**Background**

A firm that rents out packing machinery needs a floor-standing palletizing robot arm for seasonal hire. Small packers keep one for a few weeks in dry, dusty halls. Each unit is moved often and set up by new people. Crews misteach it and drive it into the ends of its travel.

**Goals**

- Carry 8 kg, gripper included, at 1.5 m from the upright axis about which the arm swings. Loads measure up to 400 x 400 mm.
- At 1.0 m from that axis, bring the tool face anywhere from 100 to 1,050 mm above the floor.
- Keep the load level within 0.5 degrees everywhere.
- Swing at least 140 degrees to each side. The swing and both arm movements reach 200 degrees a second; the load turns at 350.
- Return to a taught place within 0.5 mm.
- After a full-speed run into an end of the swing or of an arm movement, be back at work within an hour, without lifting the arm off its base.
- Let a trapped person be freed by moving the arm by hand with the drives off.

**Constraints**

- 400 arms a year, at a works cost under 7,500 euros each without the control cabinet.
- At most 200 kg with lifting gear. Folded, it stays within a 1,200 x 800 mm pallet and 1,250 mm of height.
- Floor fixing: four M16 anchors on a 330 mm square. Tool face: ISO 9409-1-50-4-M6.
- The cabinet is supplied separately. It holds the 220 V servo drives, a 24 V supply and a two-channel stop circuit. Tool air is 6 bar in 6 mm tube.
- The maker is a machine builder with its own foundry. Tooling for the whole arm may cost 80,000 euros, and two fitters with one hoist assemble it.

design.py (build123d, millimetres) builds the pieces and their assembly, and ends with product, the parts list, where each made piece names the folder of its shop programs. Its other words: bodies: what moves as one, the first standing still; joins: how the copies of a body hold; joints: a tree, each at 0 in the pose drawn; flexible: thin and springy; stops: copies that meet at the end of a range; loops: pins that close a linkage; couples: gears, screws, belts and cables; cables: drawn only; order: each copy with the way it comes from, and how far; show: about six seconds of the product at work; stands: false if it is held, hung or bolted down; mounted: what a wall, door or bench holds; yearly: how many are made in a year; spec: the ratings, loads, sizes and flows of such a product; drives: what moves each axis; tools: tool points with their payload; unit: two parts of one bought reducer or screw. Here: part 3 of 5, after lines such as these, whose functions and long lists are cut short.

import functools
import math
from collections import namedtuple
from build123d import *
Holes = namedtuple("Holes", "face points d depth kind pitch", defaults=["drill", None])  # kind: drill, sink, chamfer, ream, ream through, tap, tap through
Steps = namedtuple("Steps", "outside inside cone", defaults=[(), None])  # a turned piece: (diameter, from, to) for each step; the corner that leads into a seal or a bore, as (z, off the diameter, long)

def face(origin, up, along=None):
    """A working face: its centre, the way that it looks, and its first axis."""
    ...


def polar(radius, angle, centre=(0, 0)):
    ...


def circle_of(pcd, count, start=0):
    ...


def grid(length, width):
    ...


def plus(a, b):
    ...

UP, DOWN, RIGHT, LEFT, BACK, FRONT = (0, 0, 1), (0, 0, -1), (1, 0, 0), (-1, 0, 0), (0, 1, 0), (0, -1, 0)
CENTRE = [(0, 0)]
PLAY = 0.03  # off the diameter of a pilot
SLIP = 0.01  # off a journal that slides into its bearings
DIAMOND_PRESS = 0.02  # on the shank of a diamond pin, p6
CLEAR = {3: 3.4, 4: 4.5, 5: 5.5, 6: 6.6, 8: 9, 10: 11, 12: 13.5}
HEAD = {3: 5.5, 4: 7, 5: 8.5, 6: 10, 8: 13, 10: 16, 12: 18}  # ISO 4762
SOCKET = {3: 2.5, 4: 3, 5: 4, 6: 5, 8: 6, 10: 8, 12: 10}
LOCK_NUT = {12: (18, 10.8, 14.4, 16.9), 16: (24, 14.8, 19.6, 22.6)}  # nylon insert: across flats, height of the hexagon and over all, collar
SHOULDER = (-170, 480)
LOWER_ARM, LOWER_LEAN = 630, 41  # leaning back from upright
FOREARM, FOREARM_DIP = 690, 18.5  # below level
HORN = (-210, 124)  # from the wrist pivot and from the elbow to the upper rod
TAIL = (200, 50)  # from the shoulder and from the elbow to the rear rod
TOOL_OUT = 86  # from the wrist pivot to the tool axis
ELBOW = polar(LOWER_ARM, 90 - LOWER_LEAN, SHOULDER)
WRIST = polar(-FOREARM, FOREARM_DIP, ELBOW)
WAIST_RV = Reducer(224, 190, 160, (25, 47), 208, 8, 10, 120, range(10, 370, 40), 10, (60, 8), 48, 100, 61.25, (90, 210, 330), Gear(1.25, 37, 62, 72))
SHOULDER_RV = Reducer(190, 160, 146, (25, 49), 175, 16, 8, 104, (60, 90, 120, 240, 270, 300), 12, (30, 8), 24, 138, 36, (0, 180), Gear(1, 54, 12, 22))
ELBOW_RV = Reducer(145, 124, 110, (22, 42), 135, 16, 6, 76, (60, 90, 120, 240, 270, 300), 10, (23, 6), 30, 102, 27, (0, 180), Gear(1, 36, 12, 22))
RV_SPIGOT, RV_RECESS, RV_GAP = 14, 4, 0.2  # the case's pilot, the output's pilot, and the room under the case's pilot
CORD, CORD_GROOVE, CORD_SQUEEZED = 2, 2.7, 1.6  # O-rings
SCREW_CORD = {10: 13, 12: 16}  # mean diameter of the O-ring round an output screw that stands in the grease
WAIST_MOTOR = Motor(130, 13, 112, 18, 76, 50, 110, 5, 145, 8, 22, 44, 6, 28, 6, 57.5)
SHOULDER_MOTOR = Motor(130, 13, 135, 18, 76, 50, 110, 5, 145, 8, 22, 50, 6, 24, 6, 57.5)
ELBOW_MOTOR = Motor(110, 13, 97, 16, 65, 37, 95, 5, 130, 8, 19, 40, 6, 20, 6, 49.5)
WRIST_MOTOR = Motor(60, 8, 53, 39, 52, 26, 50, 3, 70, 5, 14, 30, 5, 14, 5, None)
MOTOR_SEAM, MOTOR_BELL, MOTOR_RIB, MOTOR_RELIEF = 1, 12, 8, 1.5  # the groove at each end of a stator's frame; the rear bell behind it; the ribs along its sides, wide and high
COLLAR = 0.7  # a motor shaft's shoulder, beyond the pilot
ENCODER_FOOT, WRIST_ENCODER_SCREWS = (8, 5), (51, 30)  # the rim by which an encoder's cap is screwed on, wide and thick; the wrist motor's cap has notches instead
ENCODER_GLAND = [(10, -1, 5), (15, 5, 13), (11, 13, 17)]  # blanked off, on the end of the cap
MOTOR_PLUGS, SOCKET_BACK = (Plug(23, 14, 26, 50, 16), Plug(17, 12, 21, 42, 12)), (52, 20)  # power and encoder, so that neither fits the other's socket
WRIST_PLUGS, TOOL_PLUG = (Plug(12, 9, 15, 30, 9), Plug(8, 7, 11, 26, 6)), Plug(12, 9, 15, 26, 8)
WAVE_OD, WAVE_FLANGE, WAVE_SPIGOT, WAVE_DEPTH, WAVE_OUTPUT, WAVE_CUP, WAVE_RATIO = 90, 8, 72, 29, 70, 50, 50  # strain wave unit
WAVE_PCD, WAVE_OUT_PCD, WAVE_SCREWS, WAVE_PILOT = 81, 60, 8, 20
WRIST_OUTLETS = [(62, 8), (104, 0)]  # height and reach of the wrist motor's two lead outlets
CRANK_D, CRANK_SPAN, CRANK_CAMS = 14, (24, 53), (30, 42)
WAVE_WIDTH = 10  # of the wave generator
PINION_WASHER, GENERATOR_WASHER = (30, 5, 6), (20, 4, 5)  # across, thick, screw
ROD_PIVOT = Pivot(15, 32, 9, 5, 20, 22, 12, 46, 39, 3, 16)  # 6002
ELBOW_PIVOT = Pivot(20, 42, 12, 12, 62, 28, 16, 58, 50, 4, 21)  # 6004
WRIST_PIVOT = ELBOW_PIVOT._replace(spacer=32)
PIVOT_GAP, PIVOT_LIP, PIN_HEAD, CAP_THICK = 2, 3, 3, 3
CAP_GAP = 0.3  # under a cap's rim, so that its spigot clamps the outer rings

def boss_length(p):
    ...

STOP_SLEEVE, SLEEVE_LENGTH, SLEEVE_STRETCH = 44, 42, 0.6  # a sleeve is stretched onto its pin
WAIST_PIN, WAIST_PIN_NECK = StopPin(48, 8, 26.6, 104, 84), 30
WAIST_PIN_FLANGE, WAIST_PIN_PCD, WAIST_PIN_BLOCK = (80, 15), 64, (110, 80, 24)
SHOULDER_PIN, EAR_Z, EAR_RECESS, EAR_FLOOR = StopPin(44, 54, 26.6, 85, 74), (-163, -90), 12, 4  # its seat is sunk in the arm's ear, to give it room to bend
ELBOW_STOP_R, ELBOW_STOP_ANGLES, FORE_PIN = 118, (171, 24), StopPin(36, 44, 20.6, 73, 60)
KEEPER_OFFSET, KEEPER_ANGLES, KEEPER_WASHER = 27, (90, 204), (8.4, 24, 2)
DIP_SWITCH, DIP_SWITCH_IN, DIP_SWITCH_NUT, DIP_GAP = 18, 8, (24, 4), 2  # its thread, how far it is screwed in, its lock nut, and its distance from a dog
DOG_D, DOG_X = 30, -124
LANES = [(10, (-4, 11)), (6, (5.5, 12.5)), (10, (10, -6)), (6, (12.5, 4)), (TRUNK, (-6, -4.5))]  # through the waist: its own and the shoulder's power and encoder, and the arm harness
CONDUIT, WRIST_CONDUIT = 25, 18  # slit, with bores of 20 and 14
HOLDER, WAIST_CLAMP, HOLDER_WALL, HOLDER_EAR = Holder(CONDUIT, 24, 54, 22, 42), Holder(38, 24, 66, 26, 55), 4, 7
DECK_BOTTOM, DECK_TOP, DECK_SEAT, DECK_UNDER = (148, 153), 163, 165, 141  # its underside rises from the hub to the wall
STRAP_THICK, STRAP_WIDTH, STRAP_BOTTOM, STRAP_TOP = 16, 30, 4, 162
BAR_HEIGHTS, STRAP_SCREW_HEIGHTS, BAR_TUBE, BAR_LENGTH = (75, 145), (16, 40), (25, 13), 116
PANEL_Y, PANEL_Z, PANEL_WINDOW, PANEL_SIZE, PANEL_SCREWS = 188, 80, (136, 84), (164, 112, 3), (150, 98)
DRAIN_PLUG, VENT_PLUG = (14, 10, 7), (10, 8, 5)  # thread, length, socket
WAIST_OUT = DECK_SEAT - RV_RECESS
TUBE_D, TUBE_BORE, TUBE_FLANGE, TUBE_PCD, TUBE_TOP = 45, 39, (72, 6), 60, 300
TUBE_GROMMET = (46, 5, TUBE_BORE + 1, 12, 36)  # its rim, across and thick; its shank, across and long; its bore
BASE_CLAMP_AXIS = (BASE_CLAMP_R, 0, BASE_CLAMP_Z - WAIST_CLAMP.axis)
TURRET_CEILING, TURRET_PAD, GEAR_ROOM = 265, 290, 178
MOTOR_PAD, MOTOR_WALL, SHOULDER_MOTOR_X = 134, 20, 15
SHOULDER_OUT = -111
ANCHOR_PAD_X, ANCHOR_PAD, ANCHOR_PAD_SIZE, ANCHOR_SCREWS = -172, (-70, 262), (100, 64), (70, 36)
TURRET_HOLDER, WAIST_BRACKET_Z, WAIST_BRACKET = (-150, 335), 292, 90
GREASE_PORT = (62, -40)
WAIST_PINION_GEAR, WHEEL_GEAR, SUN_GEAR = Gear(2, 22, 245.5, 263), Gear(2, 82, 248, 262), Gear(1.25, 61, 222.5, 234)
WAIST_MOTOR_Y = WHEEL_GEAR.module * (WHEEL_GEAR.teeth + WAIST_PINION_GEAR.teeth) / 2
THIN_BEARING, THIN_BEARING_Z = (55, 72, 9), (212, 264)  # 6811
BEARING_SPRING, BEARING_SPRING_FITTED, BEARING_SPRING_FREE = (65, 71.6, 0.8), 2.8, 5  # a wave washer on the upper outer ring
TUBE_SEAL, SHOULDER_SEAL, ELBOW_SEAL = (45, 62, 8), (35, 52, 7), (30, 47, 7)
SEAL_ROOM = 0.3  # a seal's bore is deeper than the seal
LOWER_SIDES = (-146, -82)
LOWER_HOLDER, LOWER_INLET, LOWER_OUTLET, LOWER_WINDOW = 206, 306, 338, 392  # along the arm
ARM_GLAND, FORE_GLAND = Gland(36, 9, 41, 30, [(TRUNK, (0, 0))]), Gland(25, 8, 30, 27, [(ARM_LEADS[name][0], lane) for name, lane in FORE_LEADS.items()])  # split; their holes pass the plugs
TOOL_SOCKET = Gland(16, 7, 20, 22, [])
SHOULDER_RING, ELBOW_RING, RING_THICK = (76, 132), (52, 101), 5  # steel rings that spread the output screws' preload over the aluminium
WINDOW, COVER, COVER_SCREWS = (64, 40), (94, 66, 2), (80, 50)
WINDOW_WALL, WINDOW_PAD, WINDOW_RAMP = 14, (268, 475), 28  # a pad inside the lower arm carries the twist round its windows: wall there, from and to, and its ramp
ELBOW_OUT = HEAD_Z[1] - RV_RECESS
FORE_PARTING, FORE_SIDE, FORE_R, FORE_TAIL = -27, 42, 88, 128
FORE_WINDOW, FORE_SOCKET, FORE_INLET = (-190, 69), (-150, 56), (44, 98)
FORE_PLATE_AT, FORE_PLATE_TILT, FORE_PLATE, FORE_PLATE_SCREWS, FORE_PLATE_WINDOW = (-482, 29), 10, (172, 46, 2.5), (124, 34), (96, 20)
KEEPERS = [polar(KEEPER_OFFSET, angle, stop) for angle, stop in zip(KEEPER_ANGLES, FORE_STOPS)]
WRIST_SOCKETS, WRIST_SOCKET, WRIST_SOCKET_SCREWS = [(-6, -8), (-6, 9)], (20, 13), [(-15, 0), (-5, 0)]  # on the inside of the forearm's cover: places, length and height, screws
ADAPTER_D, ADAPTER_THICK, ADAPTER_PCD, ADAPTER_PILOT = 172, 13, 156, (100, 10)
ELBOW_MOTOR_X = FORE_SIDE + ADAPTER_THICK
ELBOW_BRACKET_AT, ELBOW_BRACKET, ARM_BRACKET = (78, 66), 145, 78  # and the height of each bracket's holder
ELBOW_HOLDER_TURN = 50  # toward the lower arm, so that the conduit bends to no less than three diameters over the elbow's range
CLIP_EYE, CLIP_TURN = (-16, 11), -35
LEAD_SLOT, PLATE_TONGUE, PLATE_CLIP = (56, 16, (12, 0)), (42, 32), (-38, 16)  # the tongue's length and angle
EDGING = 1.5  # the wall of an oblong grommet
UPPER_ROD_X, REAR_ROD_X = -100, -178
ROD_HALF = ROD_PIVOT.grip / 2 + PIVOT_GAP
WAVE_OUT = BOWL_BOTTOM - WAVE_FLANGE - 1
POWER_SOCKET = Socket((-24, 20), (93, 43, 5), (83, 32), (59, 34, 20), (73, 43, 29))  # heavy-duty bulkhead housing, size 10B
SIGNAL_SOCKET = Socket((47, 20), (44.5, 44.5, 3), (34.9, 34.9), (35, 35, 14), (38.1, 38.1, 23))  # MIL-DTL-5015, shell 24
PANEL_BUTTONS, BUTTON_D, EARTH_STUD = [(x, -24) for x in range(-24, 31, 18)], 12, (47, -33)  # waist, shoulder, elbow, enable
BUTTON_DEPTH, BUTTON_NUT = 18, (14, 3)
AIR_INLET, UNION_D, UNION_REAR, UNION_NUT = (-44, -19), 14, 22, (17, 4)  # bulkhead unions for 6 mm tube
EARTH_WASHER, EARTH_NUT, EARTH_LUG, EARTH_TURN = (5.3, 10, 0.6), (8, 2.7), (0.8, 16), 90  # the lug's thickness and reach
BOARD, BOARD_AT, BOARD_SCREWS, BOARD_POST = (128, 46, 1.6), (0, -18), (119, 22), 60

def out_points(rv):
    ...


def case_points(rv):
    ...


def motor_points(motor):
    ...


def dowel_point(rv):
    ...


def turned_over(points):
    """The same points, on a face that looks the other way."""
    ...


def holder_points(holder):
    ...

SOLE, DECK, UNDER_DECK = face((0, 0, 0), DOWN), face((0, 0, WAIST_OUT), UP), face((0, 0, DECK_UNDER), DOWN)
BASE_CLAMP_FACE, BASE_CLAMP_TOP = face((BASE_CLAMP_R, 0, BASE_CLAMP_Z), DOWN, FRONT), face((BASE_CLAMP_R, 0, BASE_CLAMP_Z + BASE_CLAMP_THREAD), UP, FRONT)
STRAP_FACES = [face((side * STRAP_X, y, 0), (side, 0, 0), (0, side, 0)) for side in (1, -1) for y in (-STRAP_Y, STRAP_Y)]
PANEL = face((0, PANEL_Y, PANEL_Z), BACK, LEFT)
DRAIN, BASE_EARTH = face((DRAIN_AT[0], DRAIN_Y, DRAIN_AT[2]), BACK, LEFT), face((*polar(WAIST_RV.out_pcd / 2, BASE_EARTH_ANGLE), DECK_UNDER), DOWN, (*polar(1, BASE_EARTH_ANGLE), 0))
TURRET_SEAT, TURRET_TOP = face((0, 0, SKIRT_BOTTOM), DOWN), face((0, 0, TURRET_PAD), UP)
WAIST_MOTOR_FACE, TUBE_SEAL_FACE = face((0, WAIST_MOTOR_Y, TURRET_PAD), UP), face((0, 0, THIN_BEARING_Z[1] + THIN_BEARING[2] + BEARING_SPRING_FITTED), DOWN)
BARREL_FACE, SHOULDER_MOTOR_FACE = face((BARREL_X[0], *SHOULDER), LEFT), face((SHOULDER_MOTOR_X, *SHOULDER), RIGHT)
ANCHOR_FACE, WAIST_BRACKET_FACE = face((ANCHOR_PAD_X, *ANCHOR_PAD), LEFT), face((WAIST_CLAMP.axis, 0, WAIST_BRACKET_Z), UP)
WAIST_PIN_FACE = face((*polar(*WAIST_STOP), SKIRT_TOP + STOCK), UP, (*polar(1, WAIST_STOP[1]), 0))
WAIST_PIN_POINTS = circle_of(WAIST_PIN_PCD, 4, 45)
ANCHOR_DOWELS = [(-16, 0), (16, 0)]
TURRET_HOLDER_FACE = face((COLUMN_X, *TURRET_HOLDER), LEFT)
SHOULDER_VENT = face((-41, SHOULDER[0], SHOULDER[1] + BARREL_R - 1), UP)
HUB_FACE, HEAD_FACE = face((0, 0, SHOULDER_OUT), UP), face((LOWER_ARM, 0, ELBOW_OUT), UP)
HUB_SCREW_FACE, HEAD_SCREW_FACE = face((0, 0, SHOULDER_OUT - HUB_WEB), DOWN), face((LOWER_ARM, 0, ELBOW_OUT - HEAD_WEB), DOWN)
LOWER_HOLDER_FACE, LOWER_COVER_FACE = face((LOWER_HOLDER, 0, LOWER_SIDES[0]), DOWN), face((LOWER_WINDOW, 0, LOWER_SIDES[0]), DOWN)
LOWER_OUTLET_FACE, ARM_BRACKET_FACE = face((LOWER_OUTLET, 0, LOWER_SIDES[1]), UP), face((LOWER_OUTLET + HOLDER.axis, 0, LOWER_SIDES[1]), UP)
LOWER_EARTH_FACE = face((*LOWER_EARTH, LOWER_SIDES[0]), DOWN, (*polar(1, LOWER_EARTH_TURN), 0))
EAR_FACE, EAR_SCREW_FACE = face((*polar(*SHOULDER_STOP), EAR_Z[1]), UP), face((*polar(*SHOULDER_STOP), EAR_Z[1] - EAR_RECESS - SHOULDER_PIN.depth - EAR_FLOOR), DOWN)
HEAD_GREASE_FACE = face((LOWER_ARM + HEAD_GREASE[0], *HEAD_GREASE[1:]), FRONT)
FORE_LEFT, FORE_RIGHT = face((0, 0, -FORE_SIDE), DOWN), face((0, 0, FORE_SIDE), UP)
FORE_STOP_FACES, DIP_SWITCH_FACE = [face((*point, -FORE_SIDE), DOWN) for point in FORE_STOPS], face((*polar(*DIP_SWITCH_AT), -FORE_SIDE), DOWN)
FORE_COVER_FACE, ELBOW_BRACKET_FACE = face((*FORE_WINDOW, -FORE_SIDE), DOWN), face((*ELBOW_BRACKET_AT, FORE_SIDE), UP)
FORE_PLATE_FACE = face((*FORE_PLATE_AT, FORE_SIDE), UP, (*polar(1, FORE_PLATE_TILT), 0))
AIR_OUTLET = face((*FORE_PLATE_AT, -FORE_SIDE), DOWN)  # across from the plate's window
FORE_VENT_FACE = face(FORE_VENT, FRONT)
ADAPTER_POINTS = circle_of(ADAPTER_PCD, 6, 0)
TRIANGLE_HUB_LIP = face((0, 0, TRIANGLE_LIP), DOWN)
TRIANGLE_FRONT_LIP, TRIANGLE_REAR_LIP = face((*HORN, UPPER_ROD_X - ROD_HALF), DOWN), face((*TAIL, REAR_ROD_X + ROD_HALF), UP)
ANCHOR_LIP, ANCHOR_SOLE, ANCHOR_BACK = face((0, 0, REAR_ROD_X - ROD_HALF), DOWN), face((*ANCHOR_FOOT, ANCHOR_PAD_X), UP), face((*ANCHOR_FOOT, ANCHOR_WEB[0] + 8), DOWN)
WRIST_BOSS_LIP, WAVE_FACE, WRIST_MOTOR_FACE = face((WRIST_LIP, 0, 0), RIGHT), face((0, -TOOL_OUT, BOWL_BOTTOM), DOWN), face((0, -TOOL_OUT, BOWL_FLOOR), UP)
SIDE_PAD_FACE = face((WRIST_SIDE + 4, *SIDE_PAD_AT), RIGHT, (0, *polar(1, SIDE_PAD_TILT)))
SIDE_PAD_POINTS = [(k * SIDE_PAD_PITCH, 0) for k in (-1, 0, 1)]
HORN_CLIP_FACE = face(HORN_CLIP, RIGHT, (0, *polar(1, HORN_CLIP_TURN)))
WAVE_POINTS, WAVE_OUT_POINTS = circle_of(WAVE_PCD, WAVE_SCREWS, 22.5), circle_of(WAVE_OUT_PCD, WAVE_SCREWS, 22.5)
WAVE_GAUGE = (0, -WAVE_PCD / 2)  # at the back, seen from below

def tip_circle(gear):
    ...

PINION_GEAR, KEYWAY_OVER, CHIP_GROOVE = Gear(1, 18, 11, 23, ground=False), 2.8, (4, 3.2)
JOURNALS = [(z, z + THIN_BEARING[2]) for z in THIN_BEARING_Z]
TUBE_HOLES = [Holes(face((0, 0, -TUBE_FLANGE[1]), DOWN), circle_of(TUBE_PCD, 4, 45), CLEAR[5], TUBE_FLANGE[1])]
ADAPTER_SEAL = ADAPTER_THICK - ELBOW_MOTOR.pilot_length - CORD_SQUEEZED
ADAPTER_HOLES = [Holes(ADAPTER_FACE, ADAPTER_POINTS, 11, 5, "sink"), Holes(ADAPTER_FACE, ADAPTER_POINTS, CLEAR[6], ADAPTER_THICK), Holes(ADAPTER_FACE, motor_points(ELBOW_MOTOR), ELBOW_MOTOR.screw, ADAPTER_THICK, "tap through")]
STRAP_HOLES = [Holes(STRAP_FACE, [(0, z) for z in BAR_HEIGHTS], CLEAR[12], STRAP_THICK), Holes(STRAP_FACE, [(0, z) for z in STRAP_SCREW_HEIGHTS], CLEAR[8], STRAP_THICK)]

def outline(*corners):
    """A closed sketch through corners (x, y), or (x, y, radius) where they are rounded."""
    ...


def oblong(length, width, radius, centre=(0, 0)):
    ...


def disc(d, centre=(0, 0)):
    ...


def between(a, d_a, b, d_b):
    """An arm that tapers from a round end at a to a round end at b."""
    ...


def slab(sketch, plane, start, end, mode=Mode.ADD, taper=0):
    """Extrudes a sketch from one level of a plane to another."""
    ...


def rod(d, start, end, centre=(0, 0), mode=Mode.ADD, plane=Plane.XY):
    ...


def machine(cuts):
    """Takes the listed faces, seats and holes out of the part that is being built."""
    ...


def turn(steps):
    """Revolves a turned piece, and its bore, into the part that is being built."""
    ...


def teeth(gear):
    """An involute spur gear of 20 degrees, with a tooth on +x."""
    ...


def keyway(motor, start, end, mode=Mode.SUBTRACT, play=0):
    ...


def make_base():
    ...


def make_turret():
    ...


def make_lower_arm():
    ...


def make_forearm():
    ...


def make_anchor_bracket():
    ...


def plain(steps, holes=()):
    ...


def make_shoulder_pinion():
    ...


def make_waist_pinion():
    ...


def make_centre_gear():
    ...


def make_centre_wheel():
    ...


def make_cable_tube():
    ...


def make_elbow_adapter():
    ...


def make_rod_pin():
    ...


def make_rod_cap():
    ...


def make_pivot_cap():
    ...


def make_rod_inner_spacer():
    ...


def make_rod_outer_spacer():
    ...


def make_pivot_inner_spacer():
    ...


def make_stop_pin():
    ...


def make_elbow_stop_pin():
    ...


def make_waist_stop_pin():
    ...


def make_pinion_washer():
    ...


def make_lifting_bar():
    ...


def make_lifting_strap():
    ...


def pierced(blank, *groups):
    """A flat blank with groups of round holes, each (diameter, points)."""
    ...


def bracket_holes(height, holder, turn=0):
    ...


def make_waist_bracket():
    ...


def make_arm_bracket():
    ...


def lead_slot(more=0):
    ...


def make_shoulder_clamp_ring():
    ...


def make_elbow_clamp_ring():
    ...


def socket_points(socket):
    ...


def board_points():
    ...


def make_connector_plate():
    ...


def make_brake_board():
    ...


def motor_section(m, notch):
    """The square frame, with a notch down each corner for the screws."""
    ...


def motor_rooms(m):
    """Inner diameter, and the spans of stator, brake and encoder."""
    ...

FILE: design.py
def motor_sockets(m):
    return [face((0, m.frame / 2, m.housing - back), BACK) for back in SOCKET_BACK]


def encoder_screws(m):
    back = m.housing + m.shield
    level, points = (back + ENCODER_FOOT[1], circle_of(m.cap + ENCODER_FOOT[0], 4, 45)) if m.tie else (back, grid(*WRIST_ENCODER_SCREWS))
    return Holes(face((0, 0, level), UP), points, 3, 6)


def motor_housing(m):
    with BuildPart() as housing:
        extrude(pierced(oblong(m.frame, m.frame, m.frame / 16), (CLEAR[m.screw], motor_points(m))), amount=m.flange)
        slab(motor_section(m, 0), Plane.XY, m.flange, m.housing)
        rod(m.pilot - PLAY, -m.pilot_length, 0)
        if m.tie:
            start, end, side = m.flange, m.housing - MOTOR_BELL, m.frame - 2 * MOTOR_SEAM
            for z in (start, end - MOTOR_SEAM):
                slab(oblong(2 * m.frame, 2 * m.frame, 1) - oblong(side, side, 1), Plane.XY, z, z + MOTOR_SEAM, Mode.SUBTRACT)
            with BuildSketch(mode=Mode.PRIVATE) as flutes:
                with PolarLocations(m.frame / 2, 4):
                    Rectangle(2 * MOTOR_RELIEF, 0.6 * m.frame - 2 * MOTOR_RIB)
            slab(flutes.sketch, Plane.XY, start, end, Mode.SUBTRACT)
            for socket, mate in zip(motor_sockets(m), MOTOR_PLUGS):
                rod(mate.thread, -MOTOR_RELIEF, mate.grip, plane=socket)
            for point in circle_of(2 * m.tie, 4, 45):
                rod(5, m.housing - 12, m.housing, point, Mode.SUBTRACT)
        rod(motor_rooms(m)[0], m.flange, m.housing, mode=Mode.SUBTRACT)
        rod(m.shaft + 4.06, -m.pilot_length, m.flange, mode=Mode.SUBTRACT)
    return housing.part


def motor_cover(m):
    back = m.housing + m.shield
    (inner, _, brake, encoder), screws = motor_rooms(m), encoder_screws(m)
    with BuildPart() as cover:
        slab(motor_section(m, m.pcd / 2 - m.tie + 1.5 if m.tie else 0), Plane.XY, m.housing, back)
        slab(disc(m.cap) if m.tie else oblong(m.cap, m.cap, 16), Plane.XY, back, back + m.cap_length)
        fillet(cover.faces().sort_by(Axis.Z)[-1].edges(), 2)
        if m.tie:
            rod(m.cap + 2 * ENCODER_FOOT[0], back, back + ENCODER_FOOT[1])
            add(Pos(m.cap / 4, 0, back + m.cap_length) * plain(Steps(ENCODER_GLAND)))
        else:
            for z, length in WRIST_OUTLETS:
                slab(oblong(18, 14, 3), face((0, m.frame / 2, z), BACK), -6, length)
        for point in screws.points:
            rod(HEAD[screws.d] + 1.5, 0, m.cap_length, point, Mode.SUBTRACT, screws.face)
            rod(screws.d, -screws.depth, 0, point, Mode.SUBTRACT, screws.face)
        rod(inner, m.housing, brake[1], mode=Mode.SUBTRACT)
        rod(m.cap - 8, brake[1], encoder[1] + 3, mode=Mode.SUBTRACT)
    return cover.part


def motor_stator(m):
    inner, span, _, _ = motor_rooms(m)
    with BuildPart() as stator:
        rod(inner, span[0] + 6, span[1] - 6)
        rod(inner - 8, *span)
        rod(0.55 * inner, *span, mode=Mode.SUBTRACT)
    return stator.part


def motor_rotor(m):
    inner, span, _, encoder = motor_rooms(m)
    collar = -m.pilot_length - COLLAR
    with BuildPart() as rotor:
        turn(Steps([(m.shaft - 0.01, -m.shaft_length, collar), (m.shaft + 4, collar, m.flange + 0.05), (0.55 * inner - 1, m.flange + 0.05, span[1] + 1.95), (m.shaft, span[1] + 1.95, encoder[0] - 2), (9, encoder[0] - 2, encoder[1] - 2)]))
        keyway(m, collar - 2 - m.key_length, collar - 2, Mode.ADD, 0.02)
        rod(m.end_screw, -m.shaft_length, 3 * m.end_screw - m.shaft_length, mode=Mode.SUBTRACT)
    return rotor.part


def motor_brake(m):
    inner, _, span, _ = motor_rooms(m)
    with BuildPart() as brake:
        turn(Steps([(inner - 10, span[0], span[0] + 6), (inner, span[0] + 6, span[1])], [(m.shaft + 0.06, *span)]))
    return brake.part


def motor_encoder(m):
    span = motor_rooms(m)[3]
    with BuildPart() as encoder:
        turn(Steps([(m.cap - 8, span[0], span[0] + 4), (m.cap - 16, span[0] + 4, span[1])], [(9.06, span[0], span[1] - 1)]))
    return encoder.part


def motor_parts(m):
    return [part(m) for part in (motor_housing, motor_cover, motor_stator, motor_rotor, motor_brake, motor_encoder)]


def plug(p):
    """A round plug, screwed home on a socket whose foot is z = 0."""
    with BuildPart() as part:
        turn(Steps([(p.d, 0, p.grip + 2), (p.d - 2, p.grip + 2, p.length - 8), (p.tail, p.length - 8, p.length)], [(p.thread, 0, p.grip)]))
    return part.part


def wrist_socket(p):
    """It ends one of the wrist motor's leads. Its foot is z = 0, and its plug comes along x."""
    length, height = WRIST_SOCKET
    with BuildPart() as socket:
        slab(oblong(p.d, height + p.d / 2, 2, (0, -(height + p.d / 2) / 2)), Plane.YZ, -length, 0)
        rod(p.thread, 0, p.grip, (0, -height), plane=Plane.YZ)
        for point in WRIST_SOCKET_SCREWS:
            rod(3, -7, 0, point, Mode.SUBTRACT)
    return socket.part


# ---- Bought: two-stage cycloidal reducers. The output's face is z = 0
def rv_length(rv):
    return rv.flange[1] + RV_SPIGOT


def pin_ring(rv):
    """The case's ring of pins and the two lobed discs, as one rib that reaches in to the cranks' cams, between the two main bearings."""
    return 2 * rv.crank_radius + CRANK_D + 7, rv.flange[0] + 2, rv.flange[1] - 2


def groove(mean, start, end):
    slab(pierced(disc(mean + CORD_GROOVE), (mean - CORD_GROOVE, CENTRE)), Plane.XY, start, end, Mode.SUBTRACT)


def rv_case(rv):
    end, (ring, low, high) = rv_length(rv), pin_ring(rv)
    with BuildPart() as case:
        turn(Steps([(rv.body - PLAY, 7, rv.flange[0]), (rv.od, *rv.flange), (rv.body - PLAY, rv.flange[1], end)], [(rv.carrier + 0.06, 7, low), (ring + 0.1, low, high), (rv.carrier + 0.06, high, end)]))
        machine([Holes(face((0, 0, rv.flange[1]), UP), case_points(rv), CLEAR[rv.case_screw], rv.flange[1] - rv.flange[0])])
        groove(rv.body - 6, end + RV_GAP - CORD_SQUEEZED, end)
    return case.part


def crank_points(rv):
    return [polar(rv.crank_radius, angle) for angle in rv.cranks]


def rv_carrier(rv):
    end, (ring, low, high), gear = rv_length(rv) - 0.5, pin_ring(rv), rv.crank_gear
    with BuildPart() as carrier:
        turn(Steps([(rv.carrier - PLAY, 0, low - 0.05), (ring, low - 0.05, high + 0.05), (rv.carrier - PLAY, high + 0.05, end)], [(rv.bore, 0, end)]))
        for point in crank_points(rv):
            rod(CRANK_D + 0.06, CRANK_SPAN[0] - 2, end, point, Mode.SUBTRACT)
            rod(CRANK_D + 6.5, CRANK_CAMS[0] - 0.05, CRANK_CAMS[1] + 0.05, point, Mode.SUBTRACT)
            if gear.end < end:
                rod(tip_circle(gear) + 3, 0, gear.end + 3, point, Mode.SUBTRACT)
        if gear.end > end:
            rod(2 * rv.crank_radius - CRANK_D, *CRANK_CAMS, mode=Mode.SUBTRACT)  # the discs lie open to the bore, by which the grease leaves
            rod(THIN_BEARING[1], THIN_BEARING_Z[0] - WAIST_OUT, end, mode=Mode.SUBTRACT)
            rod(THIN_BEARING[1] - 6, THIN_BEARING_Z[0] - WAIST_OUT - 2, end, mode=Mode.SUBTRACT)
        for point in out_points(rv):
            rod(rv.out_screw, 0, 2 * rv.out_screw, point, Mode.SUBTRACT)
        rod(rv.dowel[1] + PLAY, 0, 12, dowel_point(rv)[0], Mode.SUBTRACT)
        groove(rv.cord, 0, CORD_SQUEEZED)
    return carrier.part


def rv_crank(rv):
    gear = rv.crank_gear
    with BuildPart() as crank:
        slab(teeth(gear), Plane.XY, gear.start, gear.end)
        rod(CRANK_D, min(gear.end, CRANK_SPAN[0]), max(gear.start, CRANK_SPAN[1]))
        for k in (0, 1):
            rod(CRANK_D + 3.5, CRANK_CAMS[k], sum(CRANK_CAMS) / 2, (1.3 - 2.6 * k, 0))
    return crank.part


def rv_parts(rv):
    return rv_case(rv), rv_carrier(rv), rv_crank(rv)


# ---- Bought: strain wave unit. The output's face is z = 0
def make_wave_case():
    seat = WAVE_FLANGE + 1
    with BuildPart() as case:
        turn(Steps([(WAVE_OD, 1, seat), (WAVE_SPIGOT - PLAY, seat, seat + WAVE_DEPTH)], [(WAVE_OUTPUT + 0.06, 1, 5), (WAVE_OUTPUT + 2.1, 5, 7.5), (WAVE_OUTPUT - 6, 7.5, 16), (WAVE_CUP + 0.6, 16, seat + WAVE_DEPTH)]))
        machine([Holes(face((0, 0, 1), DOWN), WAVE_POINTS, 7.5, 4.5, "sink"), Holes(face((0, 0, 1), DOWN), [*WAVE_POINTS, WAVE_GAUGE], CLEAR[4], WAVE_FLANGE)])
    return case.part


def make_wave_output():
    top = WAVE_FLANGE + WAVE_DEPTH
    with BuildPart() as output:
        turn(Steps([(WAVE_OUTPUT, 0, 5.05), (WAVE_OUTPUT + 2, 5.05, 7.45), (WAVE_OUTPUT - 6.06, 7.45, 14), (WAVE_CUP + 0.5, 14, top)]))
        rod(WAVE_CUP - 1, 15, top, mode=Mode.SUBTRACT)
        rod(WAVE_PILOT, 0, 4, mode=Mode.SUBTRACT)
        for point in WAVE_OUT_POINTS:
            rod(5, 0, 7, point, Mode.SUBTRACT)
    return output.part


def make_wave_generator():
    """It sits on the motor's shaft, and is built in the motor's frame."""
    start, end = -WRIST_MOTOR.shaft_length - 0.5, -WRIST_MOTOR.pilot_length - COLLAR
    with BuildPart() as generator:
        turn(Steps([(WAVE_CUP - 1.1, start, start + WAVE_WIDTH), (24, start + WAVE_WIDTH, end)], [(WRIST_MOTOR.shaft, start, end)]))
        keyway(WRIST_MOTOR, start, end)
    return generator.part


# ---- Bought: standard parts
@functools.cache
def screw(d, length):
    """ISO 4762; the head bears on z = 0."""
    with BuildPart() as part:
        revolve(Plane.XZ * outline((0, -length), (0.4 * d, -length), (d / 2, 0.1 * d - length), (d / 2, 0), (HEAD[d] / 2, 0), (HEAD[d] / 2, 0.9 * d), (HEAD[d] / 2 - 0.1 * d, d), (0, d)), Axis.Z)
        slab(hexagon(SOCKET[d]), Plane.XY, 0.45 * d, d, Mode.SUBTRACT)
    return part.part


def hexagon(flats):
    with BuildSketch() as sketch:
        RegularPolygon(flats / 2, 6, major_radius=False)
    return sketch.sketch


def nut(d, flats, height):
    with BuildPart() as part:
        extrude(pierced(hexagon(flats), (d, CENTRE)), amount=height)
    return part.part


def lock_nut(d):
    flats, hexagon_height, height, collar = LOCK_NUT[d]
    with BuildPart() as part:
        add(nut(d, flats, hexagon_height))
        slab(pierced(disc(collar), (d, CENTRE)), Plane.XY, hexagon_height, height)
    return part.part


def washer(bore, od, thick):
    with BuildPart() as part:
        extrude(pierced(disc(od), (bore, CENTRE)), amount=thick)
    return part.part


def dowel(d, length):
    return plain(Steps([(d, 0, length)]))


def diamond_pin(d, length):
    """Its lower half is pressed in; its head bears only by two lands along x, so that it clocks a part without fighting the pilot or dowel that centres it."""
    land, ridge = d / 8, 0.4 * d
    with BuildPart() as part:
        turn(Steps([(d + DIAMOND_PRESS, 0, length / 2), (d - SLIP, length / 2, length)]))
        slab(disc(2 * d) - outline((d / 2, -land), (d / 2, land), (0, ridge), (-d / 2, land), (-d / 2, -land), (0, -ridge)), Plane.XY, length / 2, length, Mode.SUBTRACT)
    return part.part


def bearing_rings(bore, od, width):
    """Inner and outer ring of a ball bearing; the seals, and the balls as one rib in the inner ring's track, go with the outer ring."""
    race, track = bore + 0.32 * (od - bore), (width / 3, 2 * width / 3)
    with BuildPart() as inner:
        add(washer(bore, race, width))
        slab(pierced(disc(od), (race - 2, CENTRE)), Plane.XY, *track, Mode.SUBTRACT)
    with BuildPart() as outer:
        add(washer(race + 0.06, od, width))
        slab(pierced(disc(od), (race - 1.94, CENTRE)), Plane.XY, track[0] + 0.03, track[1] - 0.03)
        for start, end in ((0, 0.3), (width - 0.3, width)):
            rod(od - 0.32 * (od - bore), start, end, mode=Mode.SUBTRACT)
    return inner.part, outer.part


def shaft_seal(d, od, width):
    r, h = d / 2, (od - d) / 2
    ring = [(0.93, 0), (1, 0.1), (1, 0.9), (0.93, 1), (0.76, 1), (0.72, 0.95), (0.72, 0.28)]
    lip = [(0.3, 0.28), (0.3, 0.95), (0.23, 0.95), (0, 0.72), (0.205, 0.28), (0.22, 0)]
    with BuildPart() as seal:
        revolve(Plane.XZ * outline(*[(r + a * h, b * width) for a, b in ring], *[(r + a * width, b * width) for a, b in lip]), Axis.Z)
    return seal.part


def o_ring(mean, cord=CORD):
    with BuildPart() as ring:
        Torus(mean / 2, cord / 2)
    return ring.part


def make_bearing_spring():
    """A washer with three waves, drawn a little into the floor of the turret's seat."""
    bore, od, thick = BEARING_SPRING
    rise = (BEARING_SPRING_FITTED + 0.2 - thick) / 2
    rims = [Edge.make_spline([(*polar(d / 2, angle), rise + rise * math.cos(math.radians(3 * angle))) for angle in range(0, 360, 10)], periodic=True) for d in (bore, od)]
    with BuildPart() as spring:
        extrude(Face.make_surface_from_curves(*rims), amount=thick, dir=UP)
    return spring.part


def make_tube_grommet():
    """A bush with a rounded mouth, in which the harness turns freely."""
    rim, thick, d, depth, bore = TUBE_GROMMET
    with BuildPart() as grommet:
        revolve(Plane.XZ * outline((bore / 2, depth), (bore / 2, -thick, 3.5), (rim / 2, -thick, 1), (rim / 2, 0), (d / 2, 0), (d / 2, depth - 2), (d / 2 - 1, depth)), Axis.Z)
    return grommet.part


def make_clamp_insert():
    half = WAIST_CLAMP.length / 2
    with BuildPart() as insert:
        turn(Steps([(WAIST_CLAMP.bore + 4, -half - 2, -half), (WAIST_CLAMP.bore + 0.6, -half, half), (WAIST_CLAMP.bore + 4, half, half + 2)]))
        for d, lane in LANES:
            rod(d, -half - 2, half + 2, lane, Mode.SUBTRACT)
    return insert.part


def edging(hole, wall):
    """A slit grommet round an oblong hole; `hole` gives the outline, grown by so much."""
    with BuildPart() as grommet:
        slab(hole(EDGING), Plane.XY, -EDGING, 0)
        slab(hole(0), Plane.XY, 0, wall)
        slab(hole(EDGING), Plane.XY, wall, wall + EDGING)
        slab(hole(-EDGING), Plane.XY, -EDGING, wall + EDGING, Mode.SUBTRACT)
    return grommet.part


def make_slot_grommet():
    return edging(lead_slot, FORE_PLATE[2])


def make_inlet_grommet():
    return edging(lambda more: oblong(WINDOW[0] + 2 * more, WINDOW[1] + 2 * more, 12 + more), WINDOW_WALL)


def make_air_union():
    with BuildPart() as union:
        turn(Steps([(UNION_D - 3, -UNION_REAR, -14), (UNION_D, -14, 0), (UNION_D - 3, 0, 12)]))
        slab(hexagon(UNION_NUT[0]), Plane.XY, 0, UNION_NUT[1])
        rod(6, -UNION_REAR, 12, mode=Mode.SUBTRACT)
    return union.part


def make_grease_nipple():
    with BuildPart() as nipple:
        turn(Steps([(10, -5.5, 0), (4.5, 0, 6), (6.5, 6, 10.5)]))
        slab(hexagon(11), Plane.XY, 0, 3)
    return nipple.part


def screw_plug(d, length, socket):
    with BuildPart() as part:
        turn(Steps([(d, -length, 0)]))
        slab(hexagon(socket), Plane.XY, -length / 2, 0, Mode.SUBTRACT)
    return part.part


def gland(g):
    """A cable gland; its thread points to -z. A split one's two halves and its insert are drawn in one"""
    with BuildPart() as part:
        turn(Steps([(g.thread, -g.length, 9), (g.flats, 9, g.height)]))
        slab(hexagon(g.flats), Plane.XY, 0, 6)
        for d, lane in g.lanes:
            rod(d, -g.length, g.height, lane, Mode.SUBTRACT)
    return part.part


def make_dip_switch():
    """z = 0 is the forearm's wall, and its socket lies inside."""
    tip = -DOG_X - DIP_GAP - FORE_SIDE
    return plain(Steps([(TOOL_PLUG.thread, -DIP_SWITCH_IN - TOOL_PLUG.grip, -DIP_SWITCH_IN), (DIP_SWITCH, -DIP_SWITCH_IN, tip - 6), (DIP_SWITCH - 2, tip - 6, tip)]))


def stop_sleeve(p):
    return washer(p.shank - SLEEVE_STRETCH, STOP_SLEEVE, SLEEVE_LENGTH)


def make_tool_socket():
    """With its cap on; the harness plugs into its back."""
    with BuildPart() as socket:
        add(gland(TOOL_SOCKET))
        rod(TOOL_PLUG.thread, -TOOL_SOCKET.length - TOOL_PLUG.grip, 0)
    return socket.part


def holder_half(h, keep):
    """The saddle or the cap of a split holder; the harness runs along x."""
    half, neck, ear = h.width / 2, h.bore / 2 + HOLDER_WALL, h.axis + HOLDER_EAR
    with BuildPart() as holder:
        slab(outline((-half, 0), (half, 0), (half, ear), (neck, ear), (neck, h.axis + neck, 8), (-neck, h.axis + neck, 8), (-neck, ear), (-half, ear)), Plane.YZ, -h.length / 2, h.length / 2)
        rod(h.bore, -h.length, h.length, (0, h.axis), Mode.SUBTRACT, Plane.YZ)
        for point in holder_points(h):
            rod(CLEAR[5], 0, ear, point, Mode.SUBTRACT)
        split(bisect_by=Plane.XY.offset(h.axis), keep=keep)
    return holder.part


def make_conduit_clip():
    """The screw's hole is at the origin; the conduit runs along x."""
    with BuildPart() as clip:
        slab(disc(WRIST_CONDUIT + 4, CLIP_EYE), Plane.YZ, -6, 6)
        slab(outline((CLIP_EYE[0], 0), (6, 0), (6, 2), (CLIP_EYE[0], 2)), Plane.YZ, -6, 6)
        rod(WRIST_CONDUIT, -6, 6, CLIP_EYE, Mode.SUBTRACT, Plane.YZ)
        rod(CLEAR[5], 0, 2, mode=Mode.SUBTRACT)
    return clip.part


def make_power_socket():
    s = POWER_SOCKET
    with BuildPart() as socket:
        extrude(pierced(oblong(*s.flange[:2], 4), (CLEAR[4], grid(*s.screws))), amount=s.flange[2])
        extrude(oblong(*s.front[:2], 4), amount=s.front[2])
        extrude(oblong(*s.rear[:2], 2), amount=-s.rear[2])
        slab(oblong(s.front[0] - 8, s.front[1] - 8, 2), Plane.XY, s.front[2] - 10, s.front[2], Mode.SUBTRACT)
        for k in (-1, 0, 1):
            slab(oblong(14, s.rear[1] - 2, 1, (15 * k, 0)), Plane.XY, s.front[2] - 10, s.front[2])  # the modules
        for side in (-1, 1):
            rod(6, side * s.front[0] / 2, side * (s.front[0] / 2 + 6), (0, s.front[2] - 12), plane=Plane.YZ)  # the pegs for the hood's lever
    return socket.part


def make_signal_socket():
    s = SIGNAL_SOCKET
    with BuildPart() as socket:
        extrude(pierced(oblong(*s.flange[:2], 4), (CLEAR[3], grid(*s.screws))), amount=s.flange[2])
        turn(Steps([(s.rear[0], -s.rear[2], 0), (s.front[0], 0, s.front[2])]))
        rod(s.front[0] - 6, 8, s.front[2], mode=Mode.SUBTRACT)
        slab(oblong(3, 4, 1, (0, s.front[0] / 2 - 3)), Plane.XY, 8, s.front[2] - 2)
    return socket.part


def make_brake_button():
    with BuildPart() as button:
        turn(Steps([(BUTTON_D - 2, -BUTTON_DEPTH, -12), (BUTTON_D, -12, 0), (BUTTON_D + 2, 0, 1.5)]))
        rod(BUTTON_D - 3, 1.5, 1.8)
    return button.part


def make_earth_lug():
    thick, reach = EARTH_LUG
    with BuildPart() as lug:
        extrude(pierced(between((0, 0), EARTH_WASHER[1], (reach - 5, 0), 4), (EARTH_WASHER[0], CENTRE)), amount=thick)
        rod(5, reach - 8, reach, (0, 2.5), plane=Plane.YZ)
    return lug.part


def make_board_post():
    with BuildPart() as post:
        extrude(hexagon(5.5), amount=BOARD_POST)
        for start, end in ((0, 8), (BOARD_POST - 8, BOARD_POST)):
            rod(3, start, end, mode=Mode.SUBTRACT)
    return post.part


# ---- Where the links and units stand
def across(point, turn=0, x=0):
    """A link's place: its origin on an axis of the arm, its z along the world's x."""
    return face((x, *point), RIGHT, (0, *polar(1, turn))).location


def lift(z):
    return Pos(0, 0, z)


def spin(angle):
    return Rot(0, 0, angle)


def at_points(place, points, z=0):
    return [place * Pos(x, y, z) for x, y in points]


def flipped(place, z=0):
    return place * lift(z) * Rot(180, 0, 0)


def bundle(point, heading):
    """A place on the harness in the base: it runs along z, and its lanes lie in x and y."""
    return face(point, heading, Vector(heading).cross(Vector(UP))).location


def crank_places(rv, place, sun, phase=0):
    """Each crank gear turned so that it meshes with the gear in the middle, which has a tooth at `phase`."""
    return [place * Pos(point) * spin(angle + 180 + (0.5 + (angle - phase) * sun.teeth / 360) * 360 / rv.crank_gear.teeth) for point, angle in zip(crank_points(rv), rv.cranks)]


def ring_places(rv, place):
    """The O-rings of a reducer's output and of its case."""
    return place * lift(CORD_SQUEEZED / 2), place * lift(rv_length(rv) + RV_GAP - CORD_SQUEEZED / 2)


def cap_place(p, lip):
    return lip * lift(boss_length(p) + CAP_GAP)


def bearing_places(p, lips):
    return [lip * lift(PIVOT_LIP + k * (p.width + p.spacer)) for lip in lips for k in (0, 1)]


LOWER, FORE, TRIANGLE, ANCHOR, WRIST_AT = across(SHOULDER, 90 - LOWER_LEAN), across(ELBOW, FOREARM_DIP), across(ELBOW), across(plus(SHOULDER, TAIL)), Pos(0, *WRIST)
UPPER_ROD, REAR_ROD = across(plus(WRIST, HORN), FOREARM_DIP, UPPER_ROD_X), across(plus(SHOULDER, TAIL), 90 - LOWER_LEAN, REAR_ROD_X)
WAIST_OUTPUT, SHOULDER_OUTPUT, ELBOW_OUTPUT, TOOL_OUTPUT = DECK.location, LOWER * HUB_FACE.location, LOWER * HEAD_FACE.location, WRIST_AT * Pos(0, -TOOL_OUT, WAVE_OUT)
SHOULDER_CASE, ELBOW_CASE = across(SHOULDER, 0, SHOULDER_OUT), FORE * lift(ELBOW_OUT)
WAIST_SERVO, SHOULDER_SERVO = WAIST_MOTOR_FACE.location * spin(90), SHOULDER_MOTOR_FACE.location * spin(-90)
ELBOW_SERVO, WRIST_SERVO = FORE * lift(ELBOW_MOTOR_X) * spin(-90), WRIST_AT * WRIST_MOTOR_FACE.location * spin(-90)
WAIST_PINION_AT = Pos(0, WAIST_MOTOR_Y) * spin(90 + 180 / WAIST_PINION_GEAR.teeth)
ADAPTER_AT, PLATE_AT = FORE * lift(FORE_SIDE), FORE * FORE_PLATE_FACE.location
PANEL_OUTSIDE, BOARD_PLACE = PANEL.location * lift(PANEL_SIZE[2]), PANEL.location * Pos(*BOARD_AT, -BOARD_POST - BOARD[2])
EARTHS = [flipped(PANEL.location * Pos(EARTH_STUD) * spin(EARTH_TURN)), BASE_EARTH.location, LOWER * LOWER_EARTH_FACE.location]
UNIONS = [PANEL_OUTSIDE * Pos(AIR_INLET), FORE * AIR_OUTLET.location]
STOPS = [flipped(WAIST_PIN_FACE.location, -WAIST_PIN.depth), LOWER * EAR_FACE.location * lift(-EAR_RECESS), *[FORE * at.location for at in FORE_STOP_FACES]]
SLEEVES = [place * lift(p.length - SLEEVE_LENGTH) for place, p in zip(STOPS, (WAIST_PIN, SHOULDER_PIN, FORE_PIN, FORE_PIN))]

KEEPERS_AT, DIP_SWITCH_PLACE = at_points(FORE * FORE_LEFT.location, turned_over(KEEPERS)), FORE * DIP_SWITCH_FACE.location
DIP_PLUG_AT = flipped(DIP_SWITCH_PLACE, -DIP_SWITCH_IN)
ROD_LIPS = [ANCHOR * ANCHOR_LIP.location, TRIANGLE * TRIANGLE_REAR_LIP.location, TRIANGLE * TRIANGLE_FRONT_LIP.location, WRIST_AT * face((UPPER_ROD_X + ROD_HALF, *HORN), RIGHT).location]
BIG_LIPS = [TRIANGLE * TRIANGLE_HUB_LIP.location, WRIST_AT * WRIST_BOSS_LIP.location]
BIG_PIVOTS = list(zip((ELBOW_PIVOT, WRIST_PIVOT), BIG_LIPS))
BRACKETS = [LOWER * ARM_BRACKET_FACE.location, FORE * ELBOW_BRACKET_FACE.location, WAIST_BRACKET_FACE.location]
HOLDERS = [TURRET_HOLDER_FACE.location, LOWER * LOWER_HOLDER_FACE.location, BRACKETS[0] * bracket_holes(ARM_BRACKET, HOLDER).face.location,
           BRACKETS[1] * bracket_holes(ELBOW_BRACKET, HOLDER, ELBOW_HOLDER_TURN).face.location]
CLAMPS = [BRACKETS[2] * bracket_holes(WAIST_BRACKET, WAIST_CLAMP).face.location, BASE_CLAMP_FACE.location]
INSERTS, TUBE_ENDS = [lift(WAIST_BRACKET_Z + WAIST_BRACKET), bundle(BASE_CLAMP_AXIS, FRONT)], [lift(DECK_UNDER - TUBE_FLANGE[1]), flipped(lift(TUBE_TOP))]
CLIPS = [PLATE_AT * Pos(*PLATE_CLIP, FORE_PLATE[2]), WRIST_AT * SIDE_PAD_FACE.location * Pos(SIDE_PAD_POINTS[0]) * spin(CLIP_TURN), WRIST_AT * HORN_CLIP_FACE.location]
COVERS = [LOWER * LOWER_COVER_FACE.location, FORE * FORE_COVER_FACE.location]
SERVOS = [(WAIST_MOTOR, WAIST_SERVO), (SHOULDER_MOTOR, SHOULDER_SERVO), (ELBOW_MOTOR, ELBOW_SERVO)]
PLUGS = [place * socket.location for motor, place in SERVOS for socket in motor_sockets(motor)]
GLAND_AT, TOOL_SOCKET_AT = at_points(FORE * FORE_RIGHT.location, [FORE_INLET, FORE_SOCKET])
TOOL_PLUG_AT, WRIST_SOCKETS_AT = flipped(TOOL_SOCKET_AT, -TOOL_SOCKET.length), at_points(COVERS[1], WRIST_SOCKETS)
WRIST_PLUGS_AT = [place * face((0, 0, -WRIST_SOCKET[1]), RIGHT).location for place in WRIST_SOCKETS_AT]
NIPPLES, VENTS = [TURRET_TOP.location * Pos(GREASE_PORT), LOWER * HUB_SCREW_FACE.location, LOWER * HEAD_GREASE_FACE.location], [SHOULDER_VENT.location, FORE * FORE_VENT_FACE.location]
BARS = [place for strap in STRAP_FACES for place in at_points(strap.location, STRAP_HOLES[0].points, STRAP_THICK)]
ORANGE = "#f26a1b paint"

if __name__ == "__main__":
    waist_housing, waist_cover, waist_stator, waist_rotor, waist_brake, waist_encoder = motor_parts(WAIST_MOTOR)
    shoulder_housing, shoulder_cover, shoulder_stator, shoulder_rotor, shoulder_brake, shoulder_encoder = motor_parts(SHOULDER_MOTOR)
    elbow_housing, elbow_cover, elbow_stator, elbow_rotor, elbow_brake, elbow_encoder = motor_parts(ELBOW_MOTOR)
    wrist_housing, wrist_cover, wrist_stator, wrist_rotor, wrist_brake, wrist_encoder = motor_parts(WRIST_MOTOR)
    (waist_case, waist_carrier, waist_crank), (shoulder_case, shoulder_carrier, shoulder_crank), (elbow_case, elbow_carrier, elbow_crank) = map(rv_parts, (WAIST_RV, SHOULDER_RV, ELBOW_RV))
    (thin_inner, thin_outer), (rod_inner, rod_outer), (big_inner, big_outer) = (bearing_rings(*size[:3]) for size in (THIN_BEARING, ROD_PIVOT, ELBOW_PIVOT))
    rod_pin, rod_cap, pivot_cap, rod_inner_spacer, rod_outer_spacer, pivot_inner_spacer = make_rod_pin(), make_rod_cap(), make_pivot_cap(), make_rod_inner_spacer(), make_rod_outer_spacer(), make_pivot_inner_spacer()
    strap, bar, clip, tube_grommet, (motor_plug, encoder_plug) = make_lifting_strap(), make_lifting_bar(), make_conduit_clip(), make_tube_grommet(), map(plug, MOTOR_PLUGS)
    saddle, holder_cap = holder_half(HOLDER, Keep.BOTTOM), holder_half(HOLDER, Keep.TOP)
    nipple, vent, union, button, post = make_grease_nipple(), screw_plug(*VENT_PLUG), make_air_union(), make_brake_button(), make_board_post()
    rod_nut, pivot_nut, button_nut, earth_washer, earth_lug = lock_nut(ROD_PIVOT.nut), lock_nut(ELBOW_PIVOT.nut), nut(BUTTON_D, *BUTTON_NUT), washer(*EARTH_WASHER), make_earth_lug()
    clamp_saddle, clamp_cap, clamp_insert = holder_half(WAIST_CLAMP, Keep.BOTTOM), holder_half(WAIST_CLAMP, Keep.TOP), make_clamp_insert()
    elbow_stop_pin, sleeve, elbow_sleeve, keeper, diamond_8 = make_elbow_stop_pin(), stop_sleeve(SHOULDER_PIN), stop_sleeve(FORE_PIN), washer(*KEEPER_WASHER), diamond_pin(8, 20)
    motor_ring, shoulder_screw_ring, elbow_screw_ring = o_ring(WAIST_MOTOR.pilot - CORD), o_ring(SCREW_CORD[SHOULDER_RV.out_screw]), o_ring(SCREW_CORD[ELBOW_RV.out_screw])
    assembly = Compound(children=[
        make_base(),  # Base-1
        *[place.location * strap for place in STRAP_FACES],  # Lifting strap
        *[place * bar for place in BARS],  # Lifting bar
        *[place * lift(BAR_LENGTH) * screw(12, 150) for place in BARS],  # Bar screw
        *[place * screw(8, 30) for pad in STRAP_FACES for place in at_points(pad.location, STRAP_HOLES[1].points, STRAP_THICK)],  # Strap screw
        STOPS[0] * make_waist_stop_pin(),  # Waist stop pin-1
        *[place * screw(8, 30) for place in at_points(WAIST_PIN_FACE.location, WAIST_PIN_POINTS, WAIST_PIN_FLANGE[1])],  # Waist stop screw
        STOPS[1] * make_stop_pin(),  # Stop pin-1
        LOWER * EAR_SCREW_FACE.location * screw(6, 16),  # Stop pin screw-1
        *[place * sleeve for place in SLEEVES[:2]],  # Stop sleeve
        *[place * elbow_stop_pin for place in STOPS[2:]],  # Elbow stop pin
        *[place * elbow_sleeve for place in SLEEVES[2:]],  # Elbow stop sleeve
        *[place * keeper for place in KEEPERS_AT],  # Keeper washer
        *[place * lift(KEEPER_WASHER[2]) * screw(8, 16) for place in KEEPERS_AT],  # Keeper screw
        DIP_SWITCH_PLACE * make_dip_switch(),  # Dip switch-1
        DIP_SWITCH_PLACE * nut(DIP_SWITCH, *DIP_SWITCH_NUT),  # Dip switch nut-1
        DIP_PLUG_AT * plug(TOOL_PLUG),  # Dip switch plug-1
        DRAIN.location * screw_plug(*DRAIN_PLUG),  # Drain plug-1
        PANEL.location * make_connector_plate(),  # Connector plate-1
        *[place * screw(5, 10) for place in at_points(PANEL_OUTSIDE, grid(*PANEL_SCREWS))],  # Panel screw
        *[place * screw(5, 8) for place in (PANEL_OUTSIDE * Pos(EARTH_STUD), *[seat * lift(EARTH_WASHER[2] + EARTH_LUG[0]) for seat in EARTHS[1:]])],  # Earth screw
        *[place * earth_washer for place in EARTHS],  # Earth lock washer
        *[place * lift(EARTH_WASHER[2]) * earth_lug for place in EARTHS],  # Earth lug
        EARTHS[0] * lift(EARTH_WASHER[2] + EARTH_LUG[0]) * nut(5, *EARTH_NUT),  # Earth nut-1
        PANEL_OUTSIDE * Pos(POWER_SOCKET.centre) * make_power_socket(),  # Power socket-1
        PANEL_OUTSIDE * Pos(SIGNAL_SOCKET.centre) * make_signal_socket(),  # Signal socket-1
        *[place * screw(4, 8) for place in at_points(PANEL_OUTSIDE, socket_points(POWER_SOCKET), POWER_SOCKET.flange[2])],  # Power socket screw
        *[place * screw(3, 6) for place in at_points(PANEL_OUTSIDE, socket_points(SIGNAL_SOCKET), SIGNAL_SOCKET.flange[2])],  # Socket screw
        *[place * union for place in UNIONS],  # Air union
        flipped(PANEL.location * Pos(AIR_INLET)) * nut(UNION_D, *UNION_NUT),  # Union nut-1
        *[place * button for place in at_points(PANEL_OUTSIDE, PANEL_BUTTONS)],  # Brake button
        *[place * button_nut for place in at_points(PANEL.location, PANEL_BUTTONS, -BUTTON_NUT[1])],  # Button nut
        *[place * post for place in at_points(PANEL.location, board_points(), -BOARD_POST)],  # Board post
        *[place * screw(3, 8) for place in at_points(PANEL_OUTSIDE, board_points())],  # Post screw
        BOARD_PLACE * make_brake_board(),  # Brake board-1
        *[place * screw(3, 8) for place in at_points(flipped(BOARD_PLACE), grid(*BOARD_SCREWS))],  # Board screw
        lift(DECK_UNDER) * make_cable_tube(),  # Cable tube-1
        *[place * screw(5, 12) for place in at_points(UNDER_DECK.location, TUBE_HOLES[0].points, TUBE_FLANGE[1])],  # Tube screw
        lift(DECK_UNDER + CORD_SQUEEZED / 2) * o_ring(TUBE_D + CORD),  # Tube O-ring-1
        *[place * tube_grommet for place in TUBE_ENDS],  # Tube grommet
        WAIST_OUTPUT * waist_carrier,  # Waist reducer carrier-1
        WAIST_OUTPUT * waist_case,  # Waist reducer case-1
        *[place * waist_crank for place in crank_places(WAIST_RV, WAIST_OUTPUT, SUN_GEAR, 90)],  # Waist reducer crankshaft
        ring_places(WAIST_RV, WAIST_OUTPUT)[0] * o_ring(WAIST_RV.cord),  # Waist output O-ring-1
        ring_places(WAIST_RV, WAIST_OUTPUT)[1] * o_ring(WAIST_RV.body - 6),  # Waist case O-ring-1
        *[place * screw(10, 35) for place in at_points(UNDER_DECK.location, turned_over(out_points(WAIST_RV)))],  # Waist output screw
        *[place * screw(10, 40) for place in at_points(flipped(WAIST_OUTPUT, WAIST_RV.flange[0]), case_points(WAIST_RV))],  # Waist case screw
        WAIST_OUTPUT * Pos(*dowel_point(WAIST_RV)[0], -10) * diamond_8,  # Waist dowel-1
        spin(90) * make_centre_gear(),  # Centre gear-1
        spin(90) * make_centre_wheel(),  # Centre wheel-1
        *[lift(z) * thin_inner for z in THIN_BEARING_Z],  # Centre bearing inner ring
        *[lift(z) * thin_outer for z in THIN_BEARING_Z],  # Centre bearing outer ring
        lift(JOURNALS[1][1]) * make_bearing_spring(),  # Bearing wave washer-1
        make_turret(),  # Turret-1
        BRACKETS[2] * make_waist_bracket(),  # Waist bracket-1
        *[place * clamp_saddle for place in CLAMPS],  # Harness clamp
        *[place * clamp_cap for place in CLAMPS],  # Harness clamp cap
        *[place * clamp_insert for place in INSERTS],  # Clamp insert
        *[spot * screw(5, 40) for place in CLAMPS for spot in at_points(place, holder_points(WAIST_CLAMP), WAIST_CLAMP.axis + HOLDER_EAR)],  # Clamp screw
        TUBE_SEAL_FACE.location * lift(-TUBE_SEAL[2] - SEAL_ROOM) * shaft_seal(*TUBE_SEAL),  # Tube seal-1
        WAIST_SERVO * waist_housing,  # Waist motor housing-1
        WAIST_SERVO * waist_cover,  # Waist motor cover-1
        WAIST_SERVO * waist_stator,  # Waist motor stator-1
        WAIST_SERVO * waist_brake,  # Waist motor brake-1
        WAIST_SERVO * waist_encoder,  # Waist motor encoder-1
        WAIST_PINION_AT * lift(TURRET_PAD) * waist_rotor,  # Waist motor rotor-1
        WAIST_PINION_AT * make_waist_pinion(),  # Waist pinion-1
        flipped(WAIST_PINION_AT, WAIST_PINION_GEAR.start) * make_pinion_washer(),  # Pinion washer-1
        flipped(WAIST_PINION_AT, WAIST_PINION_GEAR.start - PINION_WASHER[1]) * screw(6, 20),  # Waist pinion screw-1
        *[place * lift(-motor.pilot_length - CORD_SQUEEZED / 2) * motor_ring for motor, place in SERVOS[:2]],  # Motor O-ring
        *[spot * screw(8, 25) for motor, place in SERVOS for spot in at_points(place, motor_points(motor), motor.flange)],  # Motor screw
        *[spot * screw(5, 10) for motor, place in SERVOS for spot in at_points(place, circle_of(2 * motor.tie, 4, 45), motor.housing)],  # Motor tie screw
        *[spot * screw(3, 5) for motor, place in [*SERVOS, (WRIST_MOTOR, WRIST_SERVO)] for spot in at_points(place * encoder_screws(motor).face.location, encoder_screws(motor).points)],  # Encoder cap screw
        *[place * motor_plug for place in PLUGS[0::2]],  # Motor plug
        *[place * encoder_plug for place in PLUGS[1::2]],  # Encoder plug
        *[place * nipple for place in NIPPLES],  # Grease nipple
        *[place * vent for place in VENTS],  # Vent plug
        SHOULDER_CASE * shoulder_case,  # Shoulder reducer case-1
        SHOULDER_OUTPUT * shoulder_carrier,  # Shoulder reducer carrier-1
        *[place * shoulder_crank for place in crank_places(SHOULDER_RV, SHOULDER_OUTPUT, PINION_GEAR)],  # Shoulder reducer crankshaft
        ring_places(SHOULDER_RV, SHOULDER_OUTPUT)[0] * o_ring(SHOULDER_RV.cord),  # Shoulder output O-ring-1
        ring_places(SHOULDER_RV, SHOULDER_OUTPUT)[1] * o_ring(SHOULDER_RV.body - 6),  # Shoulder case O-ring-1
        *[place * screw(8, 40) for place in at_points(flipped(SHOULDER_CASE, SHOULDER_RV.flange[0]), case_points(SHOULDER_RV))],  # Shoulder case screw
        LOWER * HUB_SCREW_FACE.location * make_shoulder_clamp_ring(),  # Shoulder clamp ring-1
        *[place * screw(12, 45) for place in at_points(LOWER * HUB_SCREW_FACE.location, out_points(SHOULDER_RV), RING_THICK)],  # Shoulder output screw
        *[place * shoulder_screw_ring for place in at_points(SHOULDER_OUTPUT, out_points(SHOULDER_RV), -CORD_SQUEEZED / 2)],  # Shoulder screw O-ring
        SHOULDER_OUTPUT * Pos(*dowel_point(SHOULDER_RV)[0], -10) * diamond_8,  # Shoulder dowel-1
        flipped(SHOULDER_SERVO, -SHOULDER_MOTOR.pilot_length - CORD_SQUEEZED - SEAL_ROOM) * shaft_seal(*SHOULDER_SEAL),  # Shoulder seal-1
        SHOULDER_SERVO * shoulder_housing,  # Shoulder motor housing-1
        SHOULDER_SERVO * shoulder_cover,  # Shoulder motor cover-1
        SHOULDER_SERVO * shoulder_stator,  # Shoulder motor stator-1
        SHOULDER_SERVO * shoulder_brake,  # Shoulder motor brake-1
        SHOULDER_SERVO * shoulder_encoder,  # Shoulder motor encoder-1
        LOWER * lift(SHOULDER_MOTOR_X) * shoulder_rotor,  # Shoulder motor rotor-1
        SHOULDER_OUTPUT * make_shoulder_pinion(),  # Shoulder pinion-1
        flipped(SHOULDER_OUTPUT, PINION_GEAR.start) * screw(6, 80),  # Shoulder pinion screw-1
        ANCHOR * make_anchor_bracket(),  # Anchor bracket-1
        *[place * screw(10, 60) for place in at_points(ANCHOR * ANCHOR_BACK.location, grid(*ANCHOR_SCREWS))],  # Anchor screw
        ANCHOR_FACE.location * Pos(*ANCHOR_DOWELS[0], -10) * dowel(8, 20),  # Anchor dowel-1
        ANCHOR_FACE.location * Pos(*ANCHOR_DOWELS[1], -10) * spin(90) * diamond_8,  # Anchor diamond pin-1
        LOWER * make_lower_arm(),  # Lower arm-1
        LOWER * LOWER_OUTLET_FACE.location * gland(ARM_GLAND),  # Arm gland-1
        LOWER * Pos(LOWER_INLET, 0, LOWER_SIDES[0]) * make_inlet_grommet(),  # Inlet grommet-1
        BRACKETS[0] * make_arm_bracket(),  # Arm bracket-1
        ELBOW_CASE * elbow_case,  # Elbow reducer case-1
        ELBOW_OUTPUT * elbow_carrier,  # Elbow reducer carrier-1
        *[place * elbow_crank for place in crank_places(ELBOW_RV, ELBOW_OUTPUT, PINION_GEAR)],  # Elbow reducer crankshaft
        ring_places(ELBOW_RV, ELBOW_OUTPUT)[0] * o_ring(ELBOW_RV.cord),  # Elbow output O-ring-1
        ring_places(ELBOW_RV, ELBOW_OUTPUT)[1] * o_ring(ELBOW_RV.body - 6),  # Elbow case O-ring-1
        *[place * screw(6, 35) for place in at_points(flipped(ELBOW_CASE, ELBOW_RV.flange[0]), case_points(ELBOW_RV))],  # Elbow case screw
        LOWER * HEAD_SCREW_FACE.location * make_elbow_clamp_ring(),  # Elbow clamp ring-1
        *[place * screw(10, 40) for place in at_points(LOWER * HEAD_SCREW_FACE.location, out_points(ELBOW_RV), RING_THICK)],  # Elbow output screw
        *[place * elbow_screw_ring for place in at_points(ELBOW_OUTPUT, out_points(ELBOW_RV), -CORD_SQUEEZED / 2)],  # Elbow screw O-ring
        ELBOW_OUTPUT * Pos(*dowel_point(ELBOW_RV)[0], -10) * diamond_pin(6, 20),  # Elbow dowel-1
        FORE * make_forearm(),  # Forearm-1
        ADAPTER_AT * make_elbow_adapter(),  # Elbow adapter-1
        *[place * screw(6, 20) for place in at_points(ADAPTER_AT, ADAPTER_POINTS, ADAPTER_THICK - ADAPTER_HOLES[0].depth)],  # Adapter screw
        ADAPTER_AT * lift(-CORD_SQUEEZED / 2) * o_ring(ADAPTER_PILOT[0] + CORD),  # Adapter O-ring-1
        flipped(ADAPTER_AT, ADAPTER_SEAL - SEAL_ROOM) * shaft_seal(*ELBOW_SEAL),  # Elbow seal-1
